Hand-over after the customer visit: folding six-rotor drone frame

The customer is a specialist maker of multirotor frames, selling through dealers to survey and filming crews. The crews fit their own motors, speed controllers, autopilot and battery. They want a frame that travels in a car boot and flies minutes later. It has to arrive ready wired.

What it must do:
- Measure 960 mm between opposite motor axes and take 18 inch propellers.
- Carry 25 N of thrust at each motor. Motors are up to 46 mm across and 30 mm tall, with M3 screws on 19 to 32 mm circles.
- Fold, with motors on and propellers off, into 620 x 520 x 540 mm.
- Fold and unfold by hand without tools. A spread arm must not let go in flight or on the ground.
- Carry a six-cell, 22.2 V battery of up to 22 Ah (93 mm wide, 2.6 kg) plus 3 kg of payload below it. Leave 230 mm free beneath the battery's carrier.
- Survive a 3 g landing at 8.7 kg all-up, level, on grass or gravel.
- Weigh 1,600 g as sold, without the crew's equipment.
- Feed 17 A to each arm at full thrust, 102 A in all, from an XT90 battery plug.
- Take an autopilot on a 45 x 45 mm M3 pattern, reachable with the arms in place.
- Let a dealer replace one broken arm with ordinary hand tools, leaving the other five alone.

Volume is 300 frames a year. This is a middle-priced product: cost counts, but crews will pay for a frame that folds well.

The maker is a small machining shop. It can pay for small, simple moulds but not for large tooling, and a few people assemble everything by hand.

The designer's answer:

## What flight and landing ask of the frame

Six rotors give 6 x 25 = 150 N against 8.7 x 9.81 = 85 N of weight. With the motor 294.5 mm from the fold axis, each arm puts 25 x 0.2945 = 7.4 N·m upward on its hinge. On the ground the load reverses: the arm and a motor of about 150 g hang down with roughly 0.6 N·m.

A 3 g landing gives 3 x 85.3 = 256 N, so I size each skid for 130 N. The battery and payload put 55 N on the tray.

## Folding six arms past each other

Fixed arms would measure over a metre across the motor plates, far outside the case. Arms that swing sideways also lose. Neighbouring pivots are 187 mm apart and an arm reaches 328 mm beyond its pivot, so each would cross the next and half of them would need a second level. Folded upward, the arms would reach about 750 mm above the floor, against the 540 mm allowed.

I fold the arms down, into the height that the payload already demands. Four of them turn 90 degrees, from 3 degrees above level to 87 below, and their tips end about 93 mm above the floor. The other two stand over the legs; their motor mounts meet the leg after 85.4 degrees.

## A hub deep enough to hold the arms

If one 2 mm plate held a hinge, its 42 mm ear would bend at the front screws. There the moment is 25 x 311 = 7.8 N·m on 35.6 mm of net width, or about 330 MPa. The phenolic laminate that I use for the plates bears less than half of that.

So the hinge base fills the 36 mm between two plates and is screwed to both. The moment becomes a pull and a push of 25 x 326 / 38 = 214 N in the planes of the plates, shared by four M3 screws each. Six thin side walls stand in slots between the plates.

The plates, walls and tubes are phenolic laminate. Aluminium tubes of the same size would weigh about twice as much. Woven carbon would be several times stiffer, but it costs far more and conducts beside the battery leads. The price of my choice is bending, worked out below.

## Thrust on a solid stop, droop on the latch

If the latch carried thrust, its pin, 11 mm inward of the pivot, would see 7,400 / 11 = 670 N on every climb. Instead the arm socket's flange closes against the nose of the fork. The contact is about 13 mm above the pivot, so it bears about 570 N, metal on metal. The brass pivot takes that in two shear planes. The weaker one, round the M3 thread, has 12.2 mm², giving 285 / 12.2 = 23 MPa. Bending governs: 285 N over the 5.5 mm from mid-lug to mid-cheek, on the 11.2 mm³ left round the screw's drilled hole, gives about 140 MPa. Half-hard C360 yields at about 310 MPa, so the bar must be bought in that temper.

The latch then holds only the hanging arm, about 600 / 10 = 60 N square to its ledge, and three times that in a 3 g landing. It is a hardened stainless cross pin, 5 mm thick, in a level slot, pushed over a ledge on the socket's lugs. The ledge slopes 7 degrees to the slot. With friction on both faces the pin stays put above a coefficient of tan 3.5° = 0.06. A lock nut on the spring guide stops the pin where it is snug, so it cannot be driven into the wedge.

The user lifts the arm and pulls two knobs 6.1 mm toward the hub. The spring has 0.6 mm wire and is pressed from 40 to 31.5 mm. With 18 coils working it gives about 0.64 N/mm, so 5.5 N at home.

## Arms that carry the wiring

The arm tube is 25 mm outside and 23 inside. At the socket's mouth the bending stress is 25 x 249.5 / 435 = 14 MPa. Taking 7 GPa for the laminate, the motor rises 3.4 mm at full thrust. A 16 mm tube with the same wall would be four times softer.

A spring pin fixes the tube's angle in its socket. At the tip, pegs in four moulded clamp halves enter drilled holes, so the motor cannot roll round the tube. Two motor plates close on the clamps with four long screws.

A red and a black 16 AWG lead and a signal pair pass through a grommet in the hinge base, under the pivot and along the tube. They bend over a rounded saddle when the arm folds. Waves in the tube leave slack for drawing the ends out. The red lead ends in a bullet socket and the black in a bullet plug, so a controller connects one way only.

## Two legs and the moment at their roots

Four legs would weigh more and block more folding arms. Two legs, leaning out 18 degrees, set the skids 459 mm apart. At 3 g the leg tube sees 130 x 116.5 / 435 = 35 MPa at its socket. It also bends about 19 mm, which softens the landing but splays the skids. That adds 18 mm of lever and brings the tube to 40 MPa.

The root is harder. A 4 mm doubler runs from the leg socket to the screws of the hinge above, so the moment reaches both hub plates. The weakest section is across the first hinge screws, where the holes leave 28.6 mm of width. If the doubler carried all of the moment there, 130 x (89.5 + 18) = 14,000 N·mm, it would see 14,000 x 6 / (28.6 x 4²) = 184 MPa. That is above what phenolic laminate bears. The doublers are therefore 6061-T6, which yields at about 240 MPa and leaves a factor of 240 / 184 = 1.3 without counting the lower plate's share. The pair weighs about 26 g more than in laminate.

Moulded foam sleeves, 30 mm across, keep the metal tee fittings 4 mm off hard ground at rest. In a 3 g landing the skid bows about 3 mm between its feet and the foam gives, so the tees may touch.

## Battery, payload and autopilot

The tray hangs on four rods at 100 x 160 mm. Its collars leave 94 mm for the 93 mm pack. The tray spans 160 mm. With the payload hung at its middle and the battery spread along it, it sees (29.4 x 160 / 4 + 25.5 x 160 / 8) / 74.7 = 23 MPa at rest and 68 MPa at 3 g. At 7 GPa it also sags about 7 mm at rest, unless the strapped battery stiffens it.

The autopilot sits on a hatch, flush in the top plate. Four spacers carry the hatch, and posts above clamp it and hold a small deck. Taking off the deck and posts opens the hub.

## Making 300 a year

The laminate plates are routed, which needs no tooling and only asks for rounded inside corners. Hinge bases, sockets, leg fittings and doublers are milled or turned from 6061, then anodised against damp. Pins, posts and knobs are turned. The clamp halves run to 24 x 300 = 7,200 a year, which pays for a small mould; they have draft and open straight. Connectors, screws, nuts, grommets and nylon board pillars are bought.

## Building and repairing it

Each arm is finished first as a unit: spring and guide, socket, pivot, latch, tube and mount. The stop nut is set with the arm held up, backing it off until the shake has gone and no further.

Doublers, leg sockets, rods, spacers and power board go on the lower plate. The six arms follow and are plugged in, then walls, top plate, hatch, deck, tray and legs. For a repair, the dealer opens the hatch, unplugs the arm, takes out eight screws and slides the hinge base outward.

## Check against the brief

- Motor axes: met, 962 mm. The arms rise by 3 degrees, so at propeller height neighbours are about 478 mm apart, leaving 21 mm between 18 inch propellers.
- Motor pattern: met by four diagonal slots, which take circles of 16.6 to 35.4 mm. The tube runs close under them, so the upper motor plate comes off to fit a motor.
- Thrust of 25 N: met in static strength, with 14 MPa in the tube against about 100 for the laminate, and 140 MPa in a half-hard pivot against 310. The pivot's fatigue, the 3.4 mm rise and its effect on vibration are to be tested.
- Folded size: met, about 558 x 461 x 489 mm with the stated motors, within 620 x 520 x 540.
- Folding without tools: met; the minutes it takes are to be timed. Holding a spread arm: missed until each hinge has a safety pin, and holding under vibration is to be tested. Nothing signals an open latch, and a hanging arm makes the knobs hard to pull, so the user must lift it first. Each hinge must get a safety pin on a cord, through the 2.5 mm holes in fork and lugs that line up only when the arm is fully up; it then holds the arm even with the latch open. Still to be worked out are what keeps the pin in under vibration and where it stays while the arm folds: beside the knob it is in the fingers' way, and in the cheek's rear hole it would reach the spring. Nothing locks a folded arm: it hangs by its own weight and can swing out if the frame is laid on its side. A strap or catch for it must be added.
- Battery and payload: the pack fits with 1 mm to spare in width, and the free height of 230 mm is met, with 262 mm under the tray's screw heads, or about 258 mm under its sagging middle. Carrying the full load on so soft a tray is to be tested; if it sags too far, it must be made thicker.
- Landing at 3 g: to be tested. The leg root is the weakest place in the frame, with a factor of 1.3 to yield in the doubler.
- Mass: missed. I estimate about 1,980 g against 1,600 g, to be confirmed by weighing: 1,860 g of pieces, 12 x 0.49 m x 18 g/m + 9 g = 115 g of leads in the arms, and 5 g for the autopilot's throttle lead. The safety pins will add a few grams. The customer must say whether that will do; if not, plates in woven carbon have to be worked out, at a higher price and insulated from the battery leads. To save 380 g of the laminate plates' 570 g or so, they would have to be less than a third as thick, and whether they then still hold must be checked; the tubes or hinges will probably have to give some of it.
- Current: missed for lasting full thrust, met in bursts only. The arm connectors are rated 15 A continuous and 30 A peak against 17 A, the battery inlet 90 and 120 A against 102 A. Larger connectors must go in, unless the customer confirms that full thrust comes only in short bursts. The power board's copper isn't in the model yet: its section must be worked out, then its heat tested. There is no fuse, because a blown one would drop the aircraft.
- Ready wired: met, with one lead left to plug in. Power and throttle leads run to the tip of each arm. Without a connector for the autopilot the throttle leads would end at the power board, so a seven-pole one there gathers the six signals and their ground. Its lead, with servo plugs, comes in the box: the crew plugs it in while the hatch is off for the autopilot's screws, and brings it up through the hatch.
- Autopilot: met, on 3.2 mm holes at 45 x 45 mm in the hatch, which lifts out with the arms in place.
- Arm replacement: met in layout; finger room at the plugs is to be tested.
- Price: not costed; the cost of a frame at 300 a year must be worked out.

The model that follows still lacks the safety pins and a hold for folded arms. The pins, the connectors and the board's copper hold up its release for any flight, the hold and the customer's answer on the mass its release for sale.

design.py (build123d, millimetres) builds the pieces and their assembly, and ends with product, the parts list, where each made piece names the folder of its shop programs. Its other words: bodies: what moves as one, the first standing still; joins: how the copies of a body hold; joints: a tree, each at 0 in the pose drawn; after: joints that move first; holds_by: the pair that keeps a setting, or hand, or load; stops: copies that meet at the end of a range; springs: their two ends; cables: drawn only; order: each copy with the way it comes from, and how far; show: about six seconds of the product at work; carries: the load of its use; yearly: how many are made in a year; spec: the ratings, loads, sizes and flows of such a product; tools: tool points with their payload. Part 1 of 2:

FILE: design.py
"""Folding hexacopter frame, 960 mm: bare and pre-wired, with six hand-folded arms on self-locking hinges."""
import math

from build123d import *


# ---- Materials
CARBON = "phenolic laminate"
ALLOY, HARD_ALLOY = "aluminium 6061-T6", "aluminium 7075-T6"

# ---- Screws: thread, pitch and clearance hole
M3, M3_PITCH, M3_CLEAR = 3, 0.5, 3.2
M25, M25_PITCH, M25_CLEAR = 2.5, 0.45, 2.7
M3_CORE, M25_CORE = M3 - M3_PITCH, M25 - M25_PITCH
TAP_DEPTH, DRILL_DEPTH = 7.5, 9.5  # blind threads
DRILL_POINT = 118

# ---- Tubes
TUBE_D, TUBE_WALL = 25, 1
SEAT_D = TUBE_D + 0.1  # the tube is bought to size, so its play is in the bore
SKID_D, SKID_L = 18, 440  # skids and legs are bought ground, 0 to 0.05 under size, for the tee's grip
ARM_L, LEG_L = 315, 393

# ---- Landing gear
LEG_X, LEG_LEAN = 103.5, 18
SLEEVE_D, SLEEVE_L, SLEEVE_BORE = 30, 105, 17
SLEEVE_Y = (-155, 103)
GROOVES, GROOVE_W, GROOVE_DEPTH = 5, 3, 1.2
TEE_TOP, TEE_STRAP, TEE_FLARE = 34, 1.8, 14
TEE_SEAT = 9.5  # the leg reaches down to the skid, and the bolt passes through it
TEE_CORE, TEE_CORE_Z = 17, 0  # lightening bore under the leg
TEE_SLIT, TEE_BOLT_Z, TEE_EAR_L = 1.5, 13, 7
TEE_BAND = 10  # the slit opposite the ear stops short of the rim, so that the pinch screw draws a closed band round the leg
TEE_SPOT_X, TEE_HEAD_D, TEE_NUT_D = 13.5, 5, 9.5
LEG_SEAT, LEG_MOUTH = 5.5, 31
FOOT_L, FOOT_W, FOOT_R, FOOT_TOP, FOOT_BORE = 41, 35, 5, 10.5, 22  # flange under the hub
FOOT_WAIST, FOOT_WAIST_R, FOOT_STEP, FOOT_STEP_X, FOOT_FILLET = 5, 10, 3, 4, 4.2
FOOT_HOLES, FOOT_THREAD = (30, 26), 9.5
LEG_PINCH_Z, LEG_SAW_Z = (19.5, 26.5), 27
LEG_SLIT, LEG_RELIEF_X, LEG_RELIEF_Z = 1.5, 8, 14.5  # a saw cut across the ear's root frees the clamp band from the flange
DOUBLER_T, DOUBLER_EDGE, DOUBLER_GAP, DOUBLER_BRIDGE = 4, 4.5, 13, 42

# ---- The three tube sockets and their pinch ears, measured from the tube's axis
SOCKET_D = 28
EAR_R, EAR_W, EAR_SLOPE, EAR_FILLET, PINCH_R = 20.5, 8, 6, 2.6, 17.6
SLIT, SAW_D, SAW_R = 1, 40, 27
LEAD_IN = 0.3

# ---- Hub
ARMS = 6
ARM_ANGLES = [i * 360 / ARMS for i in range(ARMS)]
WALL_ANGLES = [a + 180 / ARMS for a in ARM_ANGLES]
PLATE_T, THIN_T, HUB_H = 2, 1.5, 36
HUB_APOTHEM, CORNER_REACH, CORNER_W, CORNER_R = 148.5, 176, 42, 3
WALL_APOTHEM, WALL_L, WALL_PLAY = 145, 110, 0.3
TAB_PITCH, TAB_L, TAB_SLOT = 90, 7.5, (11, 1.7)
VENTS, VENT_PITCH, VENT = 4, 10, (28, 2.5)
ROUTER_R = 1.1  # least inside corner of a routed plate
FOOT_Z = SLEEVE_D / 2 + (LEG_SEAT + LEG_L + TEE_SEAT) * math.cos(math.radians(LEG_LEAN))
HUB_Z = FOOT_Z + DOUBLER_T
FLOOR_Z = HUB_Z + PLATE_T
ROOF_Z = FLOOR_Z + HUB_H

# ---- Top plate, hatch and deck
DECK_L, DECK_W, DECK_WAIST, DECK_R, HATCH_GAP = 169, 111, 6, 8, 1.2
POSTS, POST_D, POST_L = (80, 140), 5, 37.5
FLATS_AF, FLATS_L, STUD_L = 4, 6, 12  # flats for a 4 mm spanner, and the steel stud between spacer and post
MAST_SEATS = ((131, 90), (127, 210), (127, 330))
MAST_HOLE, MAST_SLOT, MAST_SLOT_R = 8, (10.5, 2.5), 11.5
OVAL, TOP_OVALS, HATCH_OVAL_Y = (38, 17.5), (34, 106), 62
PORT, PORTS = (16, 22), ((76, 45), (74, -41))
SIDE_SLOT, SIDE_SLOT_X, SIDE_SLOT_PITCH = (43, 3), 72.5, 9.5
NOSE_SLOT, NOSE_SLOT_Y, NOSE_SLOT_PITCH = (82, 2.5), -110, 8
HATCH_SLOT, HATCH_SLOT_X, HATCH_SLOT_PITCH = (63, 3), 37.5, 7.5
AUTOPILOT_HOLES = 45  # standard 45 mm board pattern
AERIAL_HOLE, TOP_SPARE_HOLES = (-15, -127), (182, 25)
ARROW_HEAD, ARROW_SHAFT = (12, 9), 2.6
TOP_ARROW, DECK_ARROW = (-144, 14), (-76, 18)  # point and length

# ---- Lower plate
BAY, BAY_R, BAY_FILLET = (26, 88, 68), 96, 8  # inner width, outer width, depth of the lightening windows
END_BAY, END_BAY_Y = (80, 40), 113
MID_BAY, MID_BAY_Y = (56, 48), 57
INLET_PORT = (26, 18)

# ---- Battery tray
TRAY_L, TRAY_W, TRAY_CORNER = 194, 112, 10
RODS, ROD_D, ROD_L = (100, 160), 5, 130  # a six-cell 22 Ah pack, 91 to 93 wide, slides in between the collars
COLLAR_D, COLLAR_L = 6, 10
STRAP_SLOT, STRAP_X, STRAP_Y = (38, 3.5), (41.5, 49), 36
STRAP_NOTCH, STRAP_NOTCH_DEPTH = (42, 8), 1.2
MID_SLOT = (32, 3.5)
TRAY_SPARE_HOLES = ((96, 136), (82, 164), (56, 164))
PAD, PAD_R, PAD_X = (31, 165, 3), 1, 22.5
TRAY_Z = HUB_Z - ROD_L - COLLAR_L - PLATE_T

# ---- Hinge base, about the pivot: x outward, z up
PIVOT_R, PIVOT_H, DIHEDRAL, FOLD = 187, 13, 3, 90
FOLD_ON_LEG = 85.44
PIVOT_Z = FLOOR_Z + PIVOT_H
BASE_W, FORK_W, BASE_BACK, WEB_T, FORK_R = 30, 18, -50, 3, 6.5
FLARE_X, FLARE = 5, 15  # lead-in at the fork's mouth
BASE_SCREW_X, BASE_SCREW_Y, BOSS_W = (-17, -47), 12, 6
BASE_FOOT_X, NOSE_TOP, NOSE_R, SCOOP_R, HEEL_R = -13, 16, 9, 6.5, 4.2
RECESS_X, RECESS_Z, RECESS_DEPTH, RECESS_R = (-43, -21), -9.5, 4.5, 3.2
RAMP, RAMP_R = 1.2, 2.2  # depth and end radius of the chamfer that leads a knob's foot back out of the recess
BACK_RECESS_Z = (-1.5, 11.5)  # between the rear screws
WEB_WINDOW, WEB_WINDOW_Z = (12, 8, 3.2), 16  # width, height and corner
BUSH_Z, BUSH_D, BUSH_BORE, BUSH_L, BUSH_FLANGE, BUSH_GRIP = -4.5, 11, 8.5, 4.2, (14, 1.5), 0.4  # the leads' way through the web
BUSH_BARB = (12.2, 1.5)
SAFETY_Z, SAFETY_D, CHEEK_HOLE_X = 8, 2.5, -31.5
PIN_D, PIN_PLAY, SIDE_PLAY = 5, 0.04, 0.2
WASHER_D, WASHER_T, WASHER_GRIP, WASHER_SUNK = 10, 1, 0.1, 0.6  # nylon M5 washers, pressed into the lugs
PIVOT_HEAD = (7, 1.2)
PIVOT_GRIP, PIVOT_GRIP_L = 0.04, 3  # a press fit under the head keeps the pin from turning with its screw

# ---- Latch
LATCH_X, LATCH_Z, LATCH_TRAVEL, LATCH_RESERVE = -11, 7, 14, 4
LATCH_SLOT_W, LATCH_L = 5.1, 30.4
WEDGE, LATCH_WEAR = 7, 3  # the ledge's self-locking angle to the slot, and the stop nut's range to take up tolerance and wear
KNOB_D, KNOB_L, KNOB_HEAD, KNOB_NECK, KNOB_FOOT = 9, 8.5, 4, 6, (7.5, 2)
KNOB_RECESS, LATCH_THREAD = (4.8, 3), (5.5, 7.5)
GUIDE_D, GUIDE_L, GUIDE_PLAY, GUIDE_THREAD = M3, 46, 0.1, 10
GUIDE_STOP = LATCH_X - BASE_BACK  # a lock nut behind the web stops the pin just as it lies snug between the ledge and the slot's roof, so that it cannot wedge
EYE_D, EYE_FRONT, EYE_BACK = 7.5, 6, 4.5
SET_SCREW_L = 3
SPRING_D, SPRING_WIRE, SPRING_COILS, SPRING_FREE = 5.4, 0.6, 20, 40
SPRING_L = LATCH_X - EYE_BACK - BASE_BACK - WEB_T

# ---- Hinge socket, about the pivot: x along the arm
AXIS_Z, STOP_X, FLANGE_D, FLANGE_T = 3, 7, 29, 2
TUBE_X, MOUTH_X = 10.5, 45
SOCKET_EAR_L, SOCKET_PINCH_X, SOCKET_SAW_X = 13, (35, 41.5), 33
TUBE_PIN_X, TUBE_PIN_D, TUBE_PIN_WALL = 24, 3, 0.25  # ISO 13337 spring pin, which clocks the tube
LUG_W, LUG_GAP, LUG_TOP, LUG_BOTTOM = FORK_W - 2 * (WASHER_T - WASHER_SUNK) - SIDE_PLAY, 10, 11.5, -6
CAM_R, CAM_REACH, CAM_START, CAM_END = 14, 16, 230, 251  # round from start to end; before the start it rises to its reach at the ledge
CAM_TIP_R, CAM_HEEL_R, LUG_R = 0.5, 1, 2.6
WIRE_WAY, WIRE_WAY_R, SADDLE_R = (9.6, 22), 3, 2.5  # the folded leads lie on a rounded saddle
CAM_LIFT, LATCH_FREE = (LATCH_X + math.sqrt((r + PIN_D / 2) ** 2 - LATCH_Z ** 2) for r in (CAM_R, CAM_REACH))  # the pin's place on a folded arm, and where it frees a spread one

# ---- Motor mount
MOUNT_L, MOUNT_W, MOUNT_R = 68, 48, 8
MOUNT_WAIST, MOUNT_WAIST_R, MOUNT_BLEND = 3, 40, 20
MOUNT_NOTCH, MOUNT_NOTCH_R, NOTCH_BLEND = 5.5, 12.5, 4
MOUNT_SCREWS = (57, 31)
SHAFT_HOLE, MOTOR_SLOT, MOTOR_SLOT_R = 9, (12.5, 3.1), 13  # M3 motor screws on circles of 19 to 32 mm
LEAD_PORT_X, LEAD_PORT, LEAD_PORT_R = -31, (6.5, 29), 6
CLAMP_T, CLAMP_W, CLAMP_H, CLAMP_GAP, CLAMP_R, CLAMP_DRAFT = 5.2, 37, 15.5, 0.5, 1.5, 0.55
CLAMP_CORE, CLAMP_CORE_Y, CLAMP_CORE_DEPTH = (5, 2.2), 10, 4
CLAMP_WELL_D, CLAMP_WELL_Y, CLAMP_WELL_DEPTH = 1.8, 11.4, 6.5
PEG_D, PEG_HOLE = 2, 2.1  # a peg in each clamp half keeps the mount level on its tube
MOTOR_X = TUBE_X + ARM_L - MOUNT_SCREWS[0] / 2 - 2.5
PEG_PLACES = [MOTOR_X - TUBE_X + s * MOUNT_SCREWS[0] / 2 for s in (-1, 1)]

# ---- Power board and leads
BOARD_APOTHEM, BOARD_T, BOARD_R = 40, 1.6, 4
BOARD_HOLES = 30.5  # standard 30.5 mm board pattern
PILLAR_AF, PILLAR_L = 5.5, 15
OUTLET_R = 32
XT30_PITCH, XT30_PIN, XT30_HOLE, XT30_BODY, XT30_NOSE = 5, 1.6, 1.9, (10.2, 5.2), (8.8, 4)  # XT30 connector
XT30_TAB_X, XT30_TAB_PITCH, XT30_TAB, XT30_TAB_HOLE = 5, 11, 0.8, 1  # the two soldered tabs that take the plugging force
XT30_GRIP = 0.04
XT30_X = (3, 8, 14, 20)  # back of the socket, its shoulder, its tip and the back of the plug, from the pins
XT30_PLUS = -1  # the side of the plus pole; the housing's cut corners mark the minus pole
XT90_PITCH, XT90_PIN, XT90_HOLE, XT90_BODY = 10.9, 6, 6.3, (20.9, 10.3, 21)  # XT90 connector
SIGNAL_R, SIGNAL_TURN = 40, -180 / ARMS  # each arm's signal outlet stands in the corner beside its XT30
PH_PITCH, PH_PIN, PH_HOLE, PH_OFFSET = 2, 0.5, 0.75, -0.55  # JST PH connector
PH_BODY, PH_NOSE, PH_HEIGHT = (4.5, 5.9, 6), (3.5, 4.9, 5), 8
THROTTLE_POLES, THROTTLE_Y = ARMS + 1, 20  # the autopilot's connector: a signal for each arm, and their ground
SERVO_BODY, SERVO_MOUTH = (10.5, 4, 16), (8.1, 2.7, 9)  # JR servo connector
LEAD_D, SIGNAL_D = 3.4, 1.6  # 16 AWG silicone wire in a braided sleeve, and a twisted 28 AWG pair
LEAD_LOOP, LEAD_WAVE, LEAD_WAVES = -9, 8, 4
BULLET_D, BULLET_L, BULLET_PIN, BULLET_RECESS = 4.4, 12, (3.5, 6), 3  # 3.5 mm bullet connector
SHRINK_WALL, SHRINK_L, SHRINK_GRIP = 0.4, 18, 0.02
BOARD_Z = FLOOR_Z + PILLAR_L

UP = (Align.CENTER, Align.CENTER, Align.MIN)
DOWN = (Align.CENTER, Align.CENTER, Align.MAX)


def turned(point, angle):
    """A point of a plane, turned about the origin."""
    c, s = math.cos(math.radians(angle)), math.sin(math.radians(angle))
    return point[0] * c - point[1] * s, point[0] * s + point[1] * c


def corners(pitch):
    return [(i * pitch[0] / 2, j * pitch[1] / 2) for i in (-1, 1) for j in (-1, 1)]


def nearest(sketch, *points):
    return [sketch.vertices().sort_by_distance((*p, 0))[0] for p in points]


def blind_thread(d=M3, pitch=M3_PITCH, depth=TAP_DEPTH, drilled=DRILL_DEPTH):
    """The room of a blind tapped hole, from z = 0 downward."""
    core = (d - pitch) / 2
    point = core / math.tan(math.radians(DRILL_POINT / 2))
    with BuildPart(mode=Mode.PRIVATE) as hole:
        with BuildSketch(Plane.XZ):
            Polygon((0, 0), (0, -drilled - point), (core, -drilled), (core, -depth), (d / 2, -depth), (d / 2, 0), align=None)
        revolve(axis=Axis.Z)
    return hole.part


BASE_SCREWS = [(x, s * BASE_SCREW_Y) for x in BASE_SCREW_X for s in (-1, 1)]
LEG_ANGLES = (0, 180)
HUB_SCREWS = [turned((PIVOT_R + x, y), a) for a in ARM_ANGLES for x, y in BASE_SCREWS]
FLOOR_SCREWS = [turned((PIVOT_R + x, y), a) for a in ARM_ANGLES if a not in LEG_ANGLES for x, y in BASE_SCREWS]
DOUBLER_SCREWS = [turned((PIVOT_R + x, y), a) for a in LEG_ANGLES for x, y in BASE_SCREWS]
LEG_SCREWS = [turned((LEG_X + x, y), a) for a in LEG_ANGLES for x, y in corners(FOOT_HOLES)]
BOARD_SCREWS = corners((BOARD_HOLES, BOARD_HOLES))
LATCH_SEAT = turned((LATCH_X, LATCH_Z), -DIHEDRAL)
SAFETY_SEAT = turned((0, SAFETY_Z), -DIHEDRAL)
MOUNT_FACE = Plane.XY.rotated((0, -LEG_LEAN, 0))  # the leg socket's face against the hub


# ---------------------------------------------------------------- Plates
def hub_outline():
    """The hexagon with its six hinge corners, their screw holes and the slots for the walls."""
    with BuildSketch(mode=Mode.PRIVATE) as outline:
        RegularPolygon(HUB_APOTHEM, ARMS, major_radius=False)
        with PolarLocations(CORNER_REACH, ARMS):
            Rectangle(CORNER_W, CORNER_W, align=(Align.MAX, Align.CENTER))
        fillet(outline.vertices(), CORNER_R)
        with Locations(HUB_SCREWS):
            Circle(M3_CLEAR / 2, mode=Mode.SUBTRACT)
        with PolarLocations(WALL_APOTHEM, ARMS, WALL_ANGLES[0]):
            with GridLocations(0, TAB_PITCH, 1, 2):
                SlotOverall(*TAB_SLOT, rotation=90, mode=Mode.SUBTRACT)
    return outline.sketch


def deck_outline(grow=0):
    """The waisted outline of deck and hatch."""
    x, y = DECK_W / 2, DECK_L / 2
    with BuildSketch(mode=Mode.PRIVATE) as outline:
        with BuildLine():
            for a, b in (((x, y), (-x, y)), ((-x, y), (-x, -y)), ((-x, -y), (x, -y)), ((x, -y), (x, y))):
                SagittaArc(a, b, DECK_WAIST)
        make_face()
        fillet(outline.vertices(), DECK_R)
        if grow:
            offset(amount=grow)
    return outline.sketch


def arrow(tip, length):
    """The heading mark, which points to the nose."""
    w, h = ARROW_HEAD
    with BuildSketch(mode=Mode.PRIVATE) as mark:
        Polygon((0, tip), (w / 2, tip + h), (-w / 2, tip + h), align=None)
        fillet(mark.vertices(), ROUTER_R)
        with Locations((0, tip + (h / 2 + length) / 2)):
            SlotOverall(length - h / 2, ARROW_SHAFT, rotation=90)
    return mark.sketch


def make_top_plate():
    with BuildPart() as plate:
        with BuildSketch():
            add(hub_outline())
            add(deck_outline(HATCH_GAP), mode=Mode.SUBTRACT)
            add(arrow(*TOP_ARROW), mode=Mode.SUBTRACT)
            with Locations([Rot(0, 0, a) * Pos(r, 0) for r, a in MAST_SEATS]):
                Circle(MAST_HOLE / 2, mode=Mode.SUBTRACT)
                with PolarLocations(MAST_SLOT_R, 4, 45):
                    SlotOverall(*MAST_SLOT, mode=Mode.SUBTRACT)
            for side in (-1, 1):
                with Locations((side * TOP_OVALS[0], TOP_OVALS[1])):
                    Ellipse(OVAL[0] / 2, OVAL[1] / 2, mode=Mode.SUBTRACT)
                with Locations([(side * x, y) for x, y in PORTS]):
                    RectangleRounded(*PORT, ROUTER_R, mode=Mode.SUBTRACT)
                with Locations((side * SIDE_SLOT_X, 0)), GridLocations(SIDE_SLOT_PITCH, 0, 3, 1):
                    SlotOverall(*SIDE_SLOT, rotation=90, mode=Mode.SUBTRACT)
            with Locations((0, NOSE_SLOT_Y)), GridLocations(0, NOSE_SLOT_PITCH, 1, 4):
                SlotOverall(*NOSE_SLOT, mode=Mode.SUBTRACT)
            with Locations(AERIAL_HOLE, *corners(TOP_SPARE_HOLES)):
                Circle(M3_CLEAR / 2, mode=Mode.SUBTRACT)
        extrude(amount=PLATE_T)
    return plate.part


def make_lower_plate():
    inner, outer, depth = BAY
    with BuildSketch() as bay:
        Polygon((-depth / 2, -inner / 2), (depth / 2, -outer / 2), (depth / 2, outer / 2), (-depth / 2, inner / 2), align=None)
        fillet(bay.vertices(), BAY_FILLET)
    with BuildPart() as plate:
        with BuildSketch():
            add(hub_outline())
            with Locations(LEG_SCREWS + BOARD_SCREWS + corners(POSTS) + corners(RODS)):
                Circle(M3_CLEAR / 2, mode=Mode.SUBTRACT)
            with Locations([Rot(0, 0, a) * Pos(BAY_R, 0) for a in WALL_ANGLES if a % 90]):
                add(bay.sketch, mode=Mode.SUBTRACT)
            with GridLocations(0, 2 * END_BAY_Y, 1, 2):
                RectangleRounded(*END_BAY, BAY_FILLET, mode=Mode.SUBTRACT)
            with GridLocations(0, 2 * MID_BAY_Y, 1, 2):
                RectangleRounded(*MID_BAY, BAY_FILLET, mode=Mode.SUBTRACT)
            RectangleRounded(*INLET_PORT, BAY_FILLET / 2, mode=Mode.SUBTRACT)
        extrude(amount=PLATE_T)
    return plate.part


def make_leg_doubler():
    """About the leg's root. It carries the leg's moment into the hinge base, and so into both hub plates"""
    hinge_screws = [(PIVOT_R - LEG_X + x, y) for x, y in BASE_SCREWS]
    length = FOOT_L / 2 + max(hinge_screws)[0] + DOUBLER_EDGE
    with BuildPart() as doubler:
        with BuildSketch() as outline:
            with Locations((-FOOT_L / 2, 0)):
                Rectangle(length, FOOT_W, align=(Align.MIN, Align.CENTER))
            with Locations((-length / 2, 0), (DOUBLER_BRIDGE + length / 2, 0)):
                SlotOverall(length, DOUBLER_GAP, mode=Mode.SUBTRACT)
            ends = outline.vertices().group_by(Axis.X)
            fillet(ends[0] + ends[-1], DOUBLER_EDGE)
            with Locations(corners(FOOT_HOLES) + hinge_screws):
                Circle(M3_CLEAR / 2, mode=Mode.SUBTRACT)
        extrude(amount=DOUBLER_T)
    return doubler.part


def make_hatch():
    with BuildPart() as hatch:
        with BuildSketch():
            add(deck_outline())
            with Locations(corners(POSTS) + corners((AUTOPILOT_HOLES, AUTOPILOT_HOLES))):
                Circle(M3_CLEAR / 2, mode=Mode.SUBTRACT)
            with GridLocations(0, 2 * HATCH_OVAL_Y, 1, 2):
                Ellipse(OVAL[0] / 2, OVAL[1] / 2, mode=Mode.SUBTRACT)
            with GridLocations(2 * HATCH_SLOT_X, 0, 2, 1), GridLocations(HATCH_SLOT_PITCH, 0, 2, 1):
                SlotOverall(*HATCH_SLOT, rotation=90, mode=Mode.SUBTRACT)
        extrude(amount=PLATE_T)
    return hatch.part


def make_deck():
    with BuildPart() as deck:
        with BuildSketch():
            add(deck_outline())
            add(arrow(*DECK_ARROW), mode=Mode.SUBTRACT)
            with Locations(corners(POSTS)):
                Circle(M3_CLEAR / 2, mode=Mode.SUBTRACT)
        extrude(amount=THIN_T)
    return deck.part


def make_side_wall():
    height = HUB_H - WALL_PLAY
    with BuildPart() as wall:
        with BuildSketch() as wall_face:
            Rectangle(WALL_L, height)
            with GridLocations(TAB_PITCH, 0, 2, 1):
                Rectangle(TAB_L, HUB_H + 2 * PLATE_T - WALL_PLAY)
            fillet(wall_face.vertices().filter_by(lambda v: abs(v.X) < WALL_L / 2 - 1 and abs(v.Y) < HUB_H / 2), ROUTER_R)
            with GridLocations(VENT_PITCH, 0, VENTS, 1):
                SlotOverall(*VENT, rotation=90, mode=Mode.SUBTRACT)
        extrude(amount=THIN_T)
    return wall.part


def make_battery_tray():
    with BuildPart() as tray:
        with BuildSketch() as outline:
            Rectangle(TRAY_W, TRAY_L)
            chamfer(outline.vertices(), TRAY_CORNER)
            fillet(outline.vertices(), CORNER_R)
            with Locations([p for pitch in (RODS, *TRAY_SPARE_HOLES) for p in corners(pitch)]):
                Circle(M3_CLEAR / 2, mode=Mode.SUBTRACT)
            with Locations([p for x in STRAP_X for p in corners((2 * x, 2 * STRAP_Y))]):
                SlotOverall(*STRAP_SLOT, rotation=90, mode=Mode.SUBTRACT)
            with Locations(corners((TRAY_W + STRAP_NOTCH[1] - 2 * STRAP_NOTCH_DEPTH, 2 * STRAP_Y))):
                SlotOverall(*STRAP_NOTCH, rotation=90, mode=Mode.SUBTRACT)
            with GridLocations(0, 2 * STRAP_Y, 1, 2):
                SlotOverall(*MID_SLOT, rotation=90, mode=Mode.SUBTRACT)
        extrude(amount=PLATE_T)
    return tray.part


def make_battery_pad():
    with BuildPart() as pad:
        with BuildSketch():
            RectangleRounded(*PAD[:2], PAD_R)
        extrude(amount=PAD[2])
    return pad.part


def make_motor_plate():
    x, y = MOUNT_L / 2, MOUNT_W / 2
    with BuildSketch() as port:
        Polygon((LEAD_PORT_X, -LEAD_PORT[1] / 2), (LEAD_PORT_X + LEAD_PORT[0], 0), (LEAD_PORT_X, LEAD_PORT[1] / 2), align=None)
        fillet(port.vertices().group_by(Axis.X)[0], ROUTER_R)
        fillet(port.vertices().sort_by(Axis.X)[-1], LEAD_PORT_R)
    with BuildPart() as plate:
        with BuildSketch() as outline:
            RectangleRounded(MOUNT_L, MOUNT_W, MOUNT_R)
            with GridLocations(0, 2 * (y - MOUNT_WAIST + MOUNT_WAIST_R), 1, 2):
                Circle(MOUNT_WAIST_R, mode=Mode.SUBTRACT)
            fillet(nearest(outline, *corners((x, MOUNT_W))), MOUNT_BLEND)
            with Locations((x - MOUNT_NOTCH + MOUNT_NOTCH_R, 0)):
                Circle(MOUNT_NOTCH_R, mode=Mode.SUBTRACT)
            fillet(nearest(outline, (x, MOUNT_NOTCH_R), (x, -MOUNT_NOTCH_R)), NOTCH_BLEND)
            Circle(SHAFT_HOLE / 2, mode=Mode.SUBTRACT)
            with PolarLocations(MOTOR_SLOT_R, 4, 45):
                SlotOverall(*MOTOR_SLOT, mode=Mode.SUBTRACT)
            with Locations(corners(MOUNT_SCREWS)):
                Circle(M3_CLEAR / 2, mode=Mode.SUBTRACT)
            add(port.sketch, mode=Mode.SUBTRACT)
        extrude(amount=PLATE_T)
    return plate.part


# ---------------------------------------------------------------- Tubes, posts and rods
def tube(d, length, wall):
    with BuildPart() as piece:
        with BuildSketch():
            Circle(d / 2)
            Circle(d / 2 - wall, mode=Mode.SUBTRACT)
        extrude(amount=length)
    return piece.part


def make_arm_tube():
    """Drilled in one jig for the socket's pin and the clamps' pegs, which sets the motor's axis."""
    with BuildPart() as arm:
        add(tube(TUBE_D, ARM_L, TUBE_WALL))
        with Locations((0, 0, TUBE_PIN_X - TUBE_X)):
            Cylinder(TUBE_PIN_D / 2, 2 * TUBE_D, rotation=(90, 0, 0), mode=Mode.SUBTRACT)
        with Locations([(0, 0, z) for z in PEG_PLACES]):
            Cylinder(PEG_HOLE / 2, 2 * TUBE_D, rotation=(0, 90, 0), mode=Mode.SUBTRACT)
    return arm.part


def make_leg_tube():
    with BuildPart() as leg:
        add(tube(TUBE_D, LEG_L, TUBE_WALL))
        with Locations((0, 0, LEG_L + TEE_SEAT - TEE_BOLT_Z)):
            Cylinder(M25_CLEAR / 2, 2 * TUBE_D, rotation=(0, 90, 0), mode=Mode.SUBTRACT)
    return leg.part


def make_skid_tube():
    return tube(SKID_D, SKID_L, TUBE_WALL)


def make_skid_sleeve():
    with BuildPart() as sleeve:
        with BuildSketch(Plane.XZ) as section:
            with Locations((SLEEVE_BORE / 2, 0)):
                Rectangle((SLEEVE_D - SLEEVE_BORE) / 2, SLEEVE_L, align=(Align.MIN, Align.CENTER))
            fillet(section.vertices().group_by(Axis.X)[-1], GROOVE_DEPTH)
            with Locations((SLEEVE_D / 2 + GROOVE_W / 2 - GROOVE_DEPTH, 0)), GridLocations(0, SLEEVE_L / (GROOVES + 1), 1, GROOVES):
                Circle(GROOVE_W / 2, mode=Mode.SUBTRACT)
        revolve(axis=Axis.Z)
    return sleeve.part


def pillar(d, length, flats=False):
    """A round bar with M3 in both ends."""
    with BuildPart() as bar:
        Cylinder(d / 2, length, align=UP)
        chamfer(bar.edges().filter_by(GeomType.CIRCLE), LEAD_IN)
        with Locations(Pos(0, 0, length), Rot(180, 0, 0)):
            add(blind_thread(), mode=Mode.SUBTRACT)
        if flats:
            with Locations((0, 0, length / 2)), GridLocations(FLATS_AF + d, 0, 2, 1):
                Box(d, d, FLATS_L, mode=Mode.SUBTRACT)
    return bar.part


def make_hub_spacer():
    return pillar(POST_D, HUB_H, flats=True)


def make_tray_rod():
    return pillar(ROD_D, ROD_L)


def make_tray_collar():
    with BuildPart() as collar:
        Cylinder(COLLAR_D / 2, COLLAR_L, align=UP)
        chamfer(collar.edges().filter_by(GeomType.CIRCLE), LEAD_IN)
        Hole(M3_CLEAR / 2)
    return collar.part


def make_deck_post():
    return pillar(POST_D, POST_L, flats=True)


# ---------------------------------------------------------------- Hinge
def base_profile():
    """A cheek from the side. The nose's front and underside are the arm's two stops."""
    top, slope = HUB_H - PIVOT_H, math.tan(math.radians(DIHEDRAL))
    stop = STOP_X / math.cos(math.radians(DIHEDRAL))
    front, back = BASE_SCREW_X
    heel, chin, brow = (BASE_FOOT_X, -stop + BASE_FOOT_X * slope), turned((STOP_X, -STOP_X), DIHEDRAL), (stop - NOSE_TOP * slope, NOSE_TOP)
    scoops = [(x, NOSE_TOP) for x in (front + BOSS_W / 2, front - BOSS_W / 2, back + BOSS_W / 2)]
    with BuildSketch(mode=Mode.PRIVATE) as profile:
        Polygon((BASE_BACK, -PIVOT_H), (BASE_FOOT_X, -PIVOT_H), heel, chin, brow, scoops[0], (scoops[0][0], top), (scoops[1][0], top),
                scoops[1], scoops[2], (scoops[2][0], top), (BASE_BACK, top), align=None)
        fillet(nearest(profile, *scoops), SCOOP_R)
        fillet(nearest(profile, heel), HEEL_R)
        fillet(nearest(profile, chin), NOSE_R)
        fillet(nearest(profile, brow), 1)
    return profile.sketch


def latch_slot():
    with BuildSketch(mode=Mode.PRIVATE) as slot:
        with Locations((LATCH_X + (LATCH_RESERVE - LATCH_TRAVEL) / 2, LATCH_Z - (LATCH_SLOT_W - PIN_D) / 2)):
            SlotCenterToCenter(LATCH_TRAVEL + LATCH_RESERVE, LATCH_SLOT_W)
    return slot.sketch


def base_recess():
    """The lightening recess in each cheek; it runs out at the top."""
    with BuildSketch(mode=Mode.PRIVATE) as recess:
        with Locations((RECESS_X[0], RECESS_Z)):
            RectangleRounded(RECESS_X[1] - RECESS_X[0], HUB_H, RECESS_R, align=(Align.MIN, Align.MIN))
        with Locations((BASE_BACK, sum(BACK_RECESS_Z) / 2)):
            Rectangle(2 * (RECESS_X[0] - BASE_BACK), BACK_RECESS_Z[1] - BACK_RECESS_Z[0])
    return recess.sketch


def knob_ramp():
    """The chamfer on the recess's front edge, at the cheek's face. It is as long as a knob's foot is wide."""
    with BuildSketch(mode=Mode.PRIVATE) as ramp:
        with Locations((RECESS_X[1] + RAMP - RAMP_R, LATCH_Z)):
            SlotCenterToCenter(KNOB_FOOT[0], 2 * RAMP_R, rotation=90)
    return ramp.sketch


def fork_gap():
    """The room between the cheeks, from above; it flares and runs out at the nose."""
    back, front, y = BASE_BACK + WEB_T, STOP_X + 2.5 * FORK_R, FORK_W / 2
    mouth = y + (front - FLARE_X) * math.tan(math.radians(FLARE))
    with BuildSketch(mode=Mode.PRIVATE) as gap:
        Polygon((back, -y), (FLARE_X, -y), (front, -mouth), (front, mouth), (FLARE_X, y), (back, y), align=None)
        ends = gap.vertices().group_by(Axis.X)
        fillet(ends[0] + ends[-1], FORK_R)
    return gap.sketch


def flanks(width):
    """Both side faces of a hinge part at the pivot, looking outward."""
    return Locations(Plane.XZ.offset(width / 2), Plane.ZX.offset(width / 2))


def make_hinge_base():
    with BuildPart() as base:
        with BuildSketch(Plane.XZ):
            add(base_profile())
            add(latch_slot(), mode=Mode.SUBTRACT)
            Circle(PIN_D / 2, mode=Mode.SUBTRACT)
            with Locations((0, SAFETY_Z), (CHEEK_HOLE_X, LATCH_Z)):
                Circle(SAFETY_D / 2, mode=Mode.SUBTRACT)
        extrude(amount=BASE_W / 2, both=True)
        with flanks(BASE_W):
            Cone(PIN_D / 2, PIN_D / 2 + LEAD_IN, LEAD_IN, align=DOWN, mode=Mode.SUBTRACT)
        extrude(fork_gap(), HUB_H, both=True, mode=Mode.SUBTRACT)
        with BuildSketch(Plane.XZ.offset(BASE_W / 2), Plane.XZ.offset(-BASE_W / 2)):
            add(base_recess())
        extrude(amount=RECESS_DEPTH, both=True, mode=Mode.SUBTRACT)
        with BuildSketch(Plane.XZ.offset(BASE_W / 2)):
            add(knob_ramp())
        ramp = extrude(amount=-(RAMP + RAMP_R) / 2, taper=45, mode=Mode.SUBTRACT)
        mirror(ramp, Plane.XZ, mode=Mode.SUBTRACT)
        with BuildSketch(Plane.YZ.offset(BASE_BACK)):
            with Locations((0, WEB_WINDOW_Z)):
                RectangleRounded(*WEB_WINDOW)
            with Locations((0, BUSH_Z)):
                Circle(BUSH_D / 2)
            with Locations((0, LATCH_Z)):
                Circle((GUIDE_D + GUIDE_PLAY) / 2)
        extrude(amount=WEB_T + FORK_R, mode=Mode.SUBTRACT)
        with Locations(Pos(0, 0, HUB_H - PIVOT_H), Pos(0, 0, -PIVOT_H) * Rot(180, 0, 0)), Locations(BASE_SCREWS):
            add(blind_thread(), mode=Mode.SUBTRACT)
    return base.part


def lug_profile():
    """A lug from the side: the ledge that the latch pin wedges on, and the cam that it rides on."""
    along, above = turned((LATCH_X, LATCH_Z), -WEDGE)
    ledge = above - PIN_D / 2 + PIN_PLAY
    seat, tip = (turned((x, ledge), WEDGE - DIHEDRAL) for x in (along + LATCH_WEAR + PIN_D / 2, -math.sqrt(CAM_REACH ** 2 - ledge ** 2)))
    heel = turned((CAM_R, 0), CAM_END)
    root, rise = STOP_X + FLANGE_T / 2, LUG_R + LEAD_IN
    hollows = [(0, LUG_BOTTOM), (STOP_X, LUG_BOTTOM), (STOP_X, LUG_TOP)]
    with BuildSketch(mode=Mode.PRIVATE) as profile:
        with BuildLine():
            back = CenterArc((0, 0), CAM_R, CAM_START, CAM_END - CAM_START)
            TangentArc(back @ 0, tip, tangent=-(back % 0))
            Polyline(heel, hollows[0], hollows[1], (STOP_X, LUG_BOTTOM - rise), (root, LUG_BOTTOM - rise), (root, LUG_TOP + rise),
                     (STOP_X, LUG_TOP + rise), hollows[2], (seat[0], LUG_TOP), seat, tip)
        make_face()
        fillet(nearest(profile, *hollows, seat, (seat[0], LUG_TOP)), LUG_R)
        fillet(nearest(profile, tip), CAM_TIP_R)
        fillet(nearest(profile, heel), CAM_HEEL_R)
    return profile.sketch


def eared(angle, reach=EAR_R, root_r=EAR_FILLET, stock=0):
    """A socket's outline from its mouth, with the pinch ear at that angle."""
    with BuildSketch(mode=Mode.PRIVATE) as outline:
        Circle(SOCKET_D / 2 + stock)
        with Locations(Rot(0, 0, angle)):
            Rectangle(reach, EAR_W + 2 * stock, align=(Align.MIN, Align.CENTER))
        fillet(nearest(outline, *[turned((SOCKET_D / 2, s * EAR_W / 2), angle) for s in (-1, 1)]), root_r)
    return outline.sketch


def barrel(length, ear, angle, depth):
    """A tube socket from its mouth at z = 0 downward. The ear is what the mill leaves of a turned ring."""
    root = ear + EAR_SLOPE
    with BuildPart(mode=Mode.PRIVATE) as body:
        with BuildSketch():
            add(eared(angle, EAR_R + 1))
        extrude(amount=-root)
        with BuildSketch(Plane.XZ.rotated((0, 0, angle + 180))):
            Polygon((EAR_R - EAR_SLOPE, -root), (2 * EAR_R, -root), (2 * EAR_R, 0), (EAR_R, 0), (EAR_R, -ear), align=None)
        revolve(axis=Axis.Z, mode=Mode.SUBTRACT)
        with BuildSketch(Plane.XY.offset(-root)):
            Circle(SOCKET_D / 2)
        extrude(amount=root - length)
        Hole(SEAT_D / 2, depth)
        Cone(SEAT_D / 2, SEAT_D / 2 + LEAD_IN, LEAD_IN, align=DOWN, mode=Mode.SUBTRACT)
    return body.part


def make_hinge_socket():
    across = Plane((STOP_X, 0, AXIS_Z), (0, 1, 0), (1, 0, 0))
    with BuildPart() as socket:
        with Locations(across.offset(MOUTH_X - STOP_X)):
            add(barrel(MOUTH_X - STOP_X, SOCKET_EAR_L, -90, MOUTH_X - TUBE_X))
        with BuildSketch(across):
            Circle(FLANGE_D / 2)
        extrude(amount=FLANGE_T)
        with BuildSketch(Plane.XZ):
            add(lug_profile())
            Circle(PIN_D / 2, mode=Mode.SUBTRACT)
            with Locations(SAFETY_SEAT):
                Circle(SAFETY_D / 2, mode=Mode.SUBTRACT)
        extrude(amount=LUG_W / 2, both=True)
        with flanks(LUG_W):
            Cylinder((WASHER_D - WASHER_GRIP) / 2, WASHER_SUNK, align=DOWN, mode=Mode.SUBTRACT)
        with flanks(LUG_W - 2 * WASHER_SUNK):
            Cone(PIN_D / 2, PIN_D / 2 + LEAD_IN, LEAD_IN, align=DOWN, mode=Mode.SUBTRACT)
        with Locations((STOP_X, 0, 0)):
            Box(2 * CAM_R, LUG_GAP, 4 * CAM_R, align=(Align.MAX, Align.CENTER, Align.CENTER), mode=Mode.SUBTRACT)
        with BuildSketch(across):
            RectangleRounded(*WIRE_WAY, WIRE_WAY_R)
        extrude(amount=TUBE_X - STOP_X, mode=Mode.SUBTRACT)
        with BuildSketch(across.offset(SADDLE_R)):
            with Locations((0, WIRE_WAY_R - WIRE_WAY[1] / 2)):
                SlotOverall(WIRE_WAY[0], 2 * WIRE_WAY_R)
        revolve(axis=Axis((STOP_X + SADDLE_R, 0, AXIS_Z - WIRE_WAY[1] / 2 - SADDLE_R), (0, -1, 0)), revolution_arc=90, mode=Mode.SUBTRACT)
        with BuildSketch(Plane.XZ):
            with Locations((SOCKET_SAW_X + SAW_D / 2, AXIS_Z - SAW_R)):
                SlotCenterToCenter(SAW_D, SAW_D)
        extrude(amount=SLIT / 2, both=True, mode=Mode.SUBTRACT)
        with Locations(Plane.XZ):
            with Locations((TUBE_PIN_X, AXIS_Z)):
                Cylinder(TUBE_PIN_D / 2, 2 * SOCKET_D, mode=Mode.SUBTRACT)
            with Locations([(x, AXIS_Z - PINCH_R) for x in SOCKET_PINCH_X]):
                Cylinder(M25 / 2, EAR_W, align=UP, mode=Mode.SUBTRACT)
                Cylinder(M25_CLEAR / 2, EAR_W, align=DOWN, mode=Mode.SUBTRACT)
    return socket.part


def make_pivot_pin():
    with BuildPart() as pin:
        Cylinder(PIVOT_HEAD[0] / 2, PIVOT_HEAD[1], align=DOWN)
        Cylinder((PIN_D - PIN_PLAY) / 2, BASE_W, align=UP)
        Cylinder((PIN_D + PIVOT_GRIP) / 2, PIVOT_GRIP_L, align=UP)
        with Locations((0, 0, PIVOT_GRIP_L)):
            Cone((PIN_D + PIVOT_GRIP) / 2, (PIN_D - PIN_PLAY) / 2, LEAD_IN, align=UP)
        ends = pin.edges().filter_by(GeomType.CIRCLE).sort_by(Axis.Z)
        chamfer([ends[0], ends[-1]], LEAD_IN)
        with Locations((0, 0, BASE_W)):
            add(blind_thread(), mode=Mode.SUBTRACT)
    return pin.part


def make_latch_pin():
    with BuildPart() as pin:
        Cylinder((PIN_D - PIN_PLAY) / 2, LATCH_L)
        chamfer(pin.edges().filter_by(GeomType.CIRCLE), LEAD_IN)
        with Locations(Pos(0, 0, LATCH_L / 2), Pos(0, 0, -LATCH_L / 2) * Rot(180, 0, 0)):
            add(blind_thread(M25, M25_PITCH, *LATCH_THREAD), mode=Mode.SUBTRACT)
    return pin.part


def make_release_knob():
    neck_top = KNOB_L - KNOB_HEAD
    with BuildPart() as knob:
        with BuildSketch(Plane.XZ) as section:
            Polygon((0, 0), (KNOB_FOOT[0] / 2, 0), (KNOB_FOOT[0] / 2, KNOB_FOOT[1]), (KNOB_NECK / 2, KNOB_FOOT[1]), (KNOB_NECK / 2, neck_top),
                    (KNOB_D / 2, neck_top), (KNOB_D / 2, KNOB_L), (0, KNOB_L), align=None)
            chamfer(section.vertices().group_by(Axis.X)[-1], LEAD_IN)
        revolve(axis=Axis.Z)
        with Locations((0, 0, KNOB_L)):
            CounterBoreHole(M25_CLEAR / 2, KNOB_RECESS[0] / 2, KNOB_RECESS[1])
    return knob.part


def make_spring_guide():
    """An eye on the latch pin, and a stem along z that carries the spring and, on its threaded tip, the stop nut."""
    with BuildPart() as guide:
        with Locations((0, 0, -EYE_FRONT)):
            Cylinder(EYE_D / 2, EYE_FRONT + EYE_BACK, align=UP)
        Cylinder(GUIDE_D / 2, GUIDE_L, align=UP)
        chamfer(guide.edges().filter_by(GeomType.CIRCLE).sort_by(Axis.Z)[-1], LEAD_IN)
        Cylinder(PIN_D / 2, 2 * EYE_D, rotation=(90, 0, 0), mode=Mode.SUBTRACT)
        Cylinder(M3 / 2, EYE_FRONT, align=DOWN, mode=Mode.SUBTRACT)
    return guide.part


def make_latch_spring():
    return tube(SPRING_D, SPRING_L, SPRING_WIRE)


def make_pressed_latch_spring():
    """The same spring in a folded hinge, where the cam holds the latch back."""
    return tube(SPRING_D, SPRING_L - CAM_LIFT, SPRING_WIRE)


# ---------------------------------------------------------------- Clamps and leg fittings
def make_tube_clamp():
    """Half a clamp, about the tube's axis x."""
    with BuildPart() as clamp:
        with BuildSketch(Plane.XY.offset(CLAMP_H)):
            RectangleRounded(CLAMP_T, CLAMP_W, CLAMP_R)
        extrude(amount=-(CLAMP_H - CLAMP_GAP / 2), taper=CLAMP_DRAFT)
        Cylinder(TUBE_D / 2, 2 * CLAMP_T, rotation=(0, 90, 0), mode=Mode.SUBTRACT)
        with Locations((0, 0, TUBE_D / 2 - TUBE_WALL)):
            Cylinder(PEG_D / 2, TUBE_WALL, align=UP)
        chamfer(clamp.edges().filter_by(GeomType.CIRCLE).sort_by(SortBy.RADIUS)[0], LEAD_IN)
        with BuildSketch():
            with GridLocations(0, MOUNT_SCREWS[1], 1, 2):
                Circle(M3_CLEAR / 2)
        extrude(amount=CLAMP_H, taper=-CLAMP_DRAFT, mode=Mode.SUBTRACT)
        with BuildSketch(Plane.XY.offset(CLAMP_H)):
            with GridLocations(0, 2 * CLAMP_CORE_Y, 1, 2):
                SlotOverall(*CLAMP_CORE, rotation=90)
        extrude(amount=-CLAMP_CORE_DEPTH, taper=2 * CLAMP_DRAFT, mode=Mode.SUBTRACT)
        with BuildSketch(Plane.XY.offset(CLAMP_H)):
            with GridLocations(0, 2 * CLAMP_WELL_Y, 1, 2):
                Circle(CLAMP_WELL_D / 2)
        extrude(amount=-CLAMP_WELL_DEPTH, taper=CLAMP_DRAFT, mode=Mode.SUBTRACT)
    return clamp.part


def foot_outline():
    with BuildSketch(mode=Mode.PRIVATE) as outline:
        RectangleRounded(FOOT_L, FOOT_W, FOOT_R)
        with Locations((FOOT_WAIST - FOOT_L / 2 - FOOT_WAIST_R, 0)):
            Circle(FOOT_WAIST_R, mode=Mode.SUBTRACT)
    return outline.sketch


def shoulder_outline():
    """The barrel's root, with the raised outer half of the flange."""
    with BuildSketch(mode=Mode.PRIVATE) as outline:
        with Locations((FOOT_L / 2, 0)):
            RectangleRounded(FOOT_L / 2 - FOOT_STEP_X, FOOT_W, FOOT_R, align=(Align.MAX, Align.CENTER))
        Circle(SOCKET_D / 2)
        fillet(nearest(outline, (FOOT_STEP_X, SOCKET_D / 2), (FOOT_STEP_X, -SOCKET_D / 2)), FOOT_FILLET)
    return outline.sketch


def make_leg_socket():
    """Along the leg's axis z, with the mouth on top and the slanted face for the hub below."""
    with BuildPart() as socket:
        for outline, bottom, top in ((foot_outline(), -FOOT_TOP, FOOT_STEP), (shoulder_outline(), FOOT_STEP, FOOT_TOP), (eared(0), FOOT_TOP, LEG_MOUTH)):
            with BuildSketch(Plane.XY.offset(bottom)):
                add(outline)
            extrude(amount=top - bottom)
        split(bisect_by=MOUNT_FACE)
        with Locations((0, 0, LEG_MOUTH)):
            CounterBoreHole(FOOT_BORE / 2, SEAT_D / 2, LEG_MOUTH - LEG_SEAT)
            Cone(SEAT_D / 2, SEAT_D / 2 + LEAD_IN, LEAD_IN, align=DOWN, mode=Mode.SUBTRACT)
        with Locations([MOUNT_FACE.location * Pos(p) * Rot(180, 0, 0) for p in corners(FOOT_HOLES)]):
            Cylinder(M3 / 2, FOOT_THREAD, align=DOWN, mode=Mode.SUBTRACT)
        with BuildSketch(Plane.XZ):
            with Locations((SAW_R, LEG_SAW_Z + SAW_D / 2)):
                SlotCenterToCenter(SAW_D, SAW_D, rotation=90)
        extrude(amount=LEG_SLIT / 2, both=True, mode=Mode.SUBTRACT)
        with Locations((LEG_RELIEF_X + SAW_D / 2, 0, LEG_RELIEF_Z)):
            Cylinder(SAW_D / 2, LEG_SLIT, mode=Mode.SUBTRACT)
        with Locations(Plane.XZ), Locations([(PINCH_R, z) for z in LEG_PINCH_Z]):
            Cylinder(M25 / 2, EAR_W, align=UP, mode=Mode.SUBTRACT)
            Cylinder(M25_CLEAR / 2, EAR_W, align=DOWN, mode=Mode.SUBTRACT)
    return socket.part


def tee_profile():
    """The tee along the skid: a strap round the skid that flares to the leg's socket."""
    with BuildSketch(mode=Mode.PRIVATE) as profile:
        with BuildLine():
            strap = CenterArc((0, 0), SKID_D / 2 + TEE_STRAP, 180 + TEE_FLARE, 180 - 2 * TEE_FLARE)
            right = PolarLine(strap @ 1, 2 * TEE_TOP, 90 - TEE_FLARE)
            left = PolarLine(strap @ 0, 2 * TEE_TOP, 90 + TEE_FLARE)
            Line(right @ 1, left @ 1)
        make_face()
    return profile.sketch


def make_tee():
    """About the skid's axis y, with the leg along z. The strap springs open over the skid, so that the bolt grips the skid before the leg."""
    r = SOCKET_D / 2
    with BuildPart() as tee:
        with Locations((0, 0, TEE_TOP)):
            add(barrel(TEE_TOP + r, TEE_EAR_L, 90, TEE_TOP - TEE_SEAT))
            Hole(TEE_CORE / 2, TEE_TOP - TEE_CORE_Z)
        with BuildSketch(Plane.XZ):
            add(tee_profile())
            Circle(SKID_D / 2, mode=Mode.SUBTRACT)
        extrude(amount=SOCKET_D, both=True, mode=Mode.INTERSECT)
        Box(TEE_SLIT, 2 * EAR_R, TEE_TOP, align=(Align.CENTER, Align.MIN, Align.MIN), mode=Mode.SUBTRACT)
        with BuildSketch(Plane.XZ):
            with Locations((0, (TEE_TOP - TEE_BAND) / 2)):
                SlotOverall(TEE_TOP - TEE_BAND, TEE_SLIT, rotation=90)
        extrude(amount=SOCKET_D, mode=Mode.SUBTRACT)
        with Locations(Plane.YZ):
            with Locations((0, TEE_BOLT_Z)):
                Cylinder(M25_CLEAR / 2, 2 * SOCKET_D, mode=Mode.SUBTRACT)
            with Locations((0, TEE_BOLT_Z, TEE_SPOT_X)):
                Cylinder(TEE_HEAD_D / 2, r, align=UP, mode=Mode.SUBTRACT)
            with Locations((0, TEE_BOLT_Z, -TEE_SPOT_X)):
                Cylinder(TEE_NUT_D / 2, r, align=DOWN, mode=Mode.SUBTRACT)
            with Locations((PINCH_R, TEE_TOP - TEE_EAR_L / 2)):
                Cylinder(M25_CLEAR / 2, 2 * EAR_W, mode=Mode.SUBTRACT)
    return tee.part


# ---------------------------------------------------------------- Power board and bought parts
def board_outline():
    with BuildSketch(mode=Mode.PRIVATE) as outline:
        RegularPolygon(BOARD_APOTHEM, ARMS, major_radius=False, rotation=WALL_ANGLES[0])
        fillet(outline.vertices(), BOARD_R)
    return outline.sketch


def make_power_board():
    with BuildPart() as board:
        with BuildSketch():
            add(board_outline())
            with Locations(BOARD_SCREWS):
                Circle(M3_CLEAR / 2, mode=Mode.SUBTRACT)
            with GridLocations(XT90_PITCH, 0, 2, 1):
                Circle(XT90_HOLE / 2, mode=Mode.SUBTRACT)
            with PolarLocations(OUTLET_R, ARMS), GridLocations(0, XT30_PITCH, 1, 2):
                Circle(XT30_HOLE / 2, mode=Mode.SUBTRACT)
            with PolarLocations(OUTLET_R + XT30_TAB_X, ARMS), GridLocations(0, XT30_TAB_PITCH, 1, 2):
                Circle(XT30_TAB_HOLE / 2, mode=Mode.SUBTRACT)
            with PolarLocations(SIGNAL_R, ARMS, SIGNAL_TURN), GridLocations(0, PH_PITCH, 1, 2):
                Circle(PH_HOLE / 2, mode=Mode.SUBTRACT)
            with Locations((0, THROTTLE_Y)), GridLocations(PH_PITCH, 0, THROTTLE_POLES, 1):
                Circle(PH_HOLE / 2, mode=Mode.SUBTRACT)
        extrude(amount=BOARD_T)
    return board.part


def keyed(width, height, key):
    """The outline of a connector: two corners are cut off, so that it goes in one way only."""
    with BuildSketch(mode=Mode.PRIVATE) as outline:
        Rectangle(width, height)
        chamfer(outline.vertices().group_by(Axis.X)[0], key)
    return outline.sketch

def make_arm_outlet():
    back, shoulder, tip, _ = XT30_X
    middle = XT30_BODY[1] / 2
    with BuildPart() as outlet:
        with Locations((back, 0, 0)):
            Box(shoulder - back, *XT30_BODY, align=(Align.MIN, Align.CENTER, Align.MIN))
        extrude(Plane((shoulder, 0, middle), (0, XT30_PLUS, 0), (1, 0, 0)) * keyed(*XT30_NOSE, 1), tip - shoulder)
        with Locations((0, 0, middle)), GridLocations(0, XT30_PITCH, 1, 2):
            Cylinder(XT30_PIN / 2, middle + BOARD_T + 1, align=DOWN)
            with Locations((back / 2 - XT30_PIN / 4, 0, 0)):
                Box(back + XT30_PIN / 2, XT30_PIN + 0.2, XT30_PIN)
        with Locations((XT30_TAB_X, 0, 0)):
            Box(2 * XT30_TAB, XT30_TAB_PITCH + XT30_TAB_HOLE, middle, align=UP)
            with GridLocations(0, XT30_TAB_PITCH, 1, 2):
                Cylinder(XT30_TAB / 2, BOARD_T + 1, align=DOWN)
    return outlet.part


def make_arm_plug():
    _, shoulder, tip, back = XT30_X
    face = Plane((shoulder, 0, XT30_BODY[1] / 2), (0, XT30_PLUS, 0), (1, 0, 0))
    with BuildPart() as plug:
        extrude(face * keyed(*XT30_BODY, 1.3), back - shoulder)
        extrude(face * keyed(*(size - XT30_GRIP for size in XT30_NOSE), 1), tip - shoulder, mode=Mode.SUBTRACT)
    return plug.part


def make_battery_inlet():
    width, depth, height = XT90_BODY
    with BuildPart() as inlet:
        extrude(keyed(width, depth, 2.6), -height)
        extrude(Plane.XY.offset(-height) * keyed(width - 1.6, depth - 1.6, 2.1), height / 2, mode=Mode.SUBTRACT)
        with Locations((0, 0, BOARD_T + 2)), GridLocations(XT90_PITCH, 0, 2, 1):
            Cylinder(XT90_PIN / 2, height + BOARD_T, align=DOWN)
    return inlet.part


def make_signal_outlet(poles=2):
    """Each pole beyond two makes it one pitch wider."""
    more = (poles - 2) * PH_PITCH
    with BuildPart() as outlet:
        with Locations((PH_OFFSET, 0, 0)):
            Box(PH_BODY[0], PH_BODY[1] + more, PH_BODY[2], align=UP)
        extrude(Pos(PH_OFFSET, 0, PH_BODY[2]) * keyed(PH_NOSE[0] - XT30_GRIP, PH_NOSE[1] - XT30_GRIP + more, 0.8), -PH_NOSE[2], mode=Mode.SUBTRACT)
        with GridLocations(0, PH_PITCH, 1, poles):
            Cylinder(PH_PIN / 2, BOARD_T + 1, align=DOWN)
    return outlet.part


def make_signal_plug():
    with BuildPart() as plug:
        with Locations((PH_OFFSET, 0, PH_BODY[2])):
            Box(*PH_BODY[:2], PH_HEIGHT - PH_BODY[2], align=UP)
        extrude(Pos(PH_OFFSET, 0, PH_BODY[2]) * keyed(*PH_NOSE[:2], 0.8), -PH_NOSE[2])
    return plug.part


def make_servo_socket():
    """Takes the speed controller's signal plug, one way round."""
    width, height, length = SERVO_BODY
    with BuildPart() as socket:
        Box(height, width, length, align=UP)
        extrude(Pos(0, 0, length) * keyed(SERVO_MOUTH[1], SERVO_MOUTH[0], 0.7), -SERVO_MOUTH[2], mode=Mode.SUBTRACT)
    return socket.part


def make_bullet_socket():
    """The plus pole. The minus pole is a plug, so that a speed controller fits one way only."""
    with BuildPart() as bullet:
        Cylinder(BULLET_D / 2, BULLET_L, align=UP)
        with Locations((0, 0, BULLET_L)):
            Hole(BULLET_PIN[0] / 2, BULLET_PIN[1])
    return bullet.part


def make_bullet_plug():
    with BuildPart() as bullet:
        Cylinder(BULLET_D / 2, BULLET_L - BULLET_PIN[1], align=UP)
        Cylinder(BULLET_PIN[0] / 2, BULLET_L, align=UP)
        chamfer(bullet.edges().sort_by(Axis.Z)[-1], LEAD_IN)
    return bullet.part


def make_bullet_sleeve():
    return tube(BULLET_D + 2 * SHRINK_WALL, SHRINK_L, SHRINK_WALL + SHRINK_GRIP)


def make_lead_grommet():
    with BuildPart() as grommet:
        Cylinder(BUSH_FLANGE[0] / 2, BUSH_FLANGE[1], align=DOWN)
        Cylinder((BUSH_D + BUSH_GRIP) / 2, BUSH_L, align=UP)
        with Locations((0, 0, BUSH_L)):
            Cone(BUSH_BARB[0] / 2, BUSH_D / 2 - LEAD_IN, BUSH_BARB[1], align=UP)
        Hole(BUSH_BORE / 2)
    return grommet.part


def make_board_pillar():
    with BuildPart() as post:
        with BuildSketch():
            RegularPolygon(PILLAR_AF / 2, 6, major_radius=False)
            Circle(M3 / 2, mode=Mode.SUBTRACT)
        extrude(amount=PILLAR_L)
    return post.part


def make_screw(d, length, button=False):
    """ISO 4762 cap screw, or ISO 7380 button screw."""
    head, height, key = (5.7, 1.65, 2) if button else {M3: (5.5, 3, 2.5), M25: (4.5, 2.5, 2)}[d]
    with BuildPart() as screw:
        with BuildSketch(Plane.XZ):
            with BuildLine():
                Polyline((0, height), (0, -length), (d / 2 - LEAD_IN, -length), (d / 2, LEAD_IN - length), (d / 2, 0), (head / 2, 0))
                if button:
                    Line((head / 2, 0), (head / 2, 0.25))
                    RadiusArc((head / 2, 0.25), (1.3, height), -3)
                    Line((1.3, height), (0, height))
                else:
                    Polyline((head / 2, 0), (head / 2, height - LEAD_IN), (head / 2 - LEAD_IN, height), (0, height))
            make_face()
        revolve(axis=Axis.Z)
        with BuildSketch(Plane.XY.offset(height)):
            RegularPolygon(key / 2, 6, major_radius=False)
        extrude(amount=-0.55 * height, mode=Mode.SUBTRACT)
    return screw.part


def make_set_screw(length):
    """ISO 4026 M3."""
    with BuildPart() as screw:
        Cylinder(M3 / 2, length, align=DOWN)
        chamfer(screw.edges().filter_by(GeomType.CIRCLE).sort_by(Axis.Z)[0], LEAD_IN)
        with BuildSketch():
            RegularPolygon(1.5 / 2, 6, major_radius=False)
        extrude(amount=-M3 / 2, mode=Mode.SUBTRACT)
    return screw.part


def make_lock_nut(d):
    """ISO 10511 nut with a nylon insert."""
    flats, hexagon, height = {M3: (5.5, 2.4, 4), M25: (5, 2, 2.75)}[d]
    with BuildPart() as nut:
        with BuildSketch():
            RegularPolygon(flats / 2, 6, major_radius=False)
        extrude(amount=hexagon)
        Cylinder(flats / 2 - LEAD_IN, height, align=UP)
        Hole(d / 2)
    return nut.part


# ---------------------------------------------------------------- Places
FOLDED = [FOLD_ON_LEG, 0, 0, 0, 0, FOLD]  # how far each arm is folded
FOLD_LIMITS = [FOLD_ON_LEG if a in LEG_ANGLES else FOLD for a in ARM_ANGLES]  # two arms come to lie on the legs
HINGES = [Rot(0, 0, a) * Pos(PIVOT_R, 0, PIVOT_Z) for a in ARM_ANGLES]
BOOMS = [hinge * Rot(0, fold - DIHEDRAL, 0) for hinge, fold in zip(HINGES, FOLDED)]
LATCHES = [hinge * Pos(LATCH_X - (CAM_LIFT if fold else 0), 0, LATCH_Z) for hinge, fold in zip(HINGES, FOLDED)]
MOUNTS = [boom * Pos(MOTOR_X, 0, AXIS_Z) for boom in BOOMS]
LEGS = [Rot(0, 0, a) * Pos(LEG_X, 0, FOOT_Z) * Rot(0, -LEG_LEAN, 0) * Rot(180, 0, 0) for a in LEG_ANGLES]
TEES = [leg * Pos(0, 0, LEG_SEAT + LEG_L + TEE_SEAT) * Rot(180, 0, 0) for leg in LEGS]
SKIDS = [Pos(tee.position) * Rot(-90, 0, 0) for tee in TEES]
OUTLETS = [Rot(0, 0, a) * Pos(OUTLET_R, 0, BOARD_Z + BOARD_T) for a in ARM_ANGLES]
SIGNALS = [Rot(0, 0, a + SIGNAL_TURN) * Pos(SIGNAL_R, 0, BOARD_Z + BOARD_T) for a in ARM_ANGLES]
ALONG_X, ALONG_Y, AGAINST_X, AGAINST_Y, FLIP = Rot(0, 90, 0), Rot(-90, 0, 0), Rot(0, -90, 0), Rot(90, 0, 0), Rot(180, 0, 0)
SPRING_SEAT = Pos(BASE_BACK + WEB_T, 0, LATCH_Z)
BULLET_X, BULLET_Y = TUBE_X + ARM_L - BULLET_L - BULLET_RECESS, BULLET_D / 2 + 1.3
BULLET_Z = AXIS_Z - math.sqrt((TUBE_D / 2 - TUBE_WALL - BULLET_D / 2 - SHRINK_WALL) ** 2 - BULLET_Y ** 2)
SLEEVE_X = {XT30_PLUS: BULLET_X + BULLET_L - SHRINK_L, -XT30_PLUS: BULLET_X + BULLET_L - BULLET_PIN[1] - SHRINK_L}
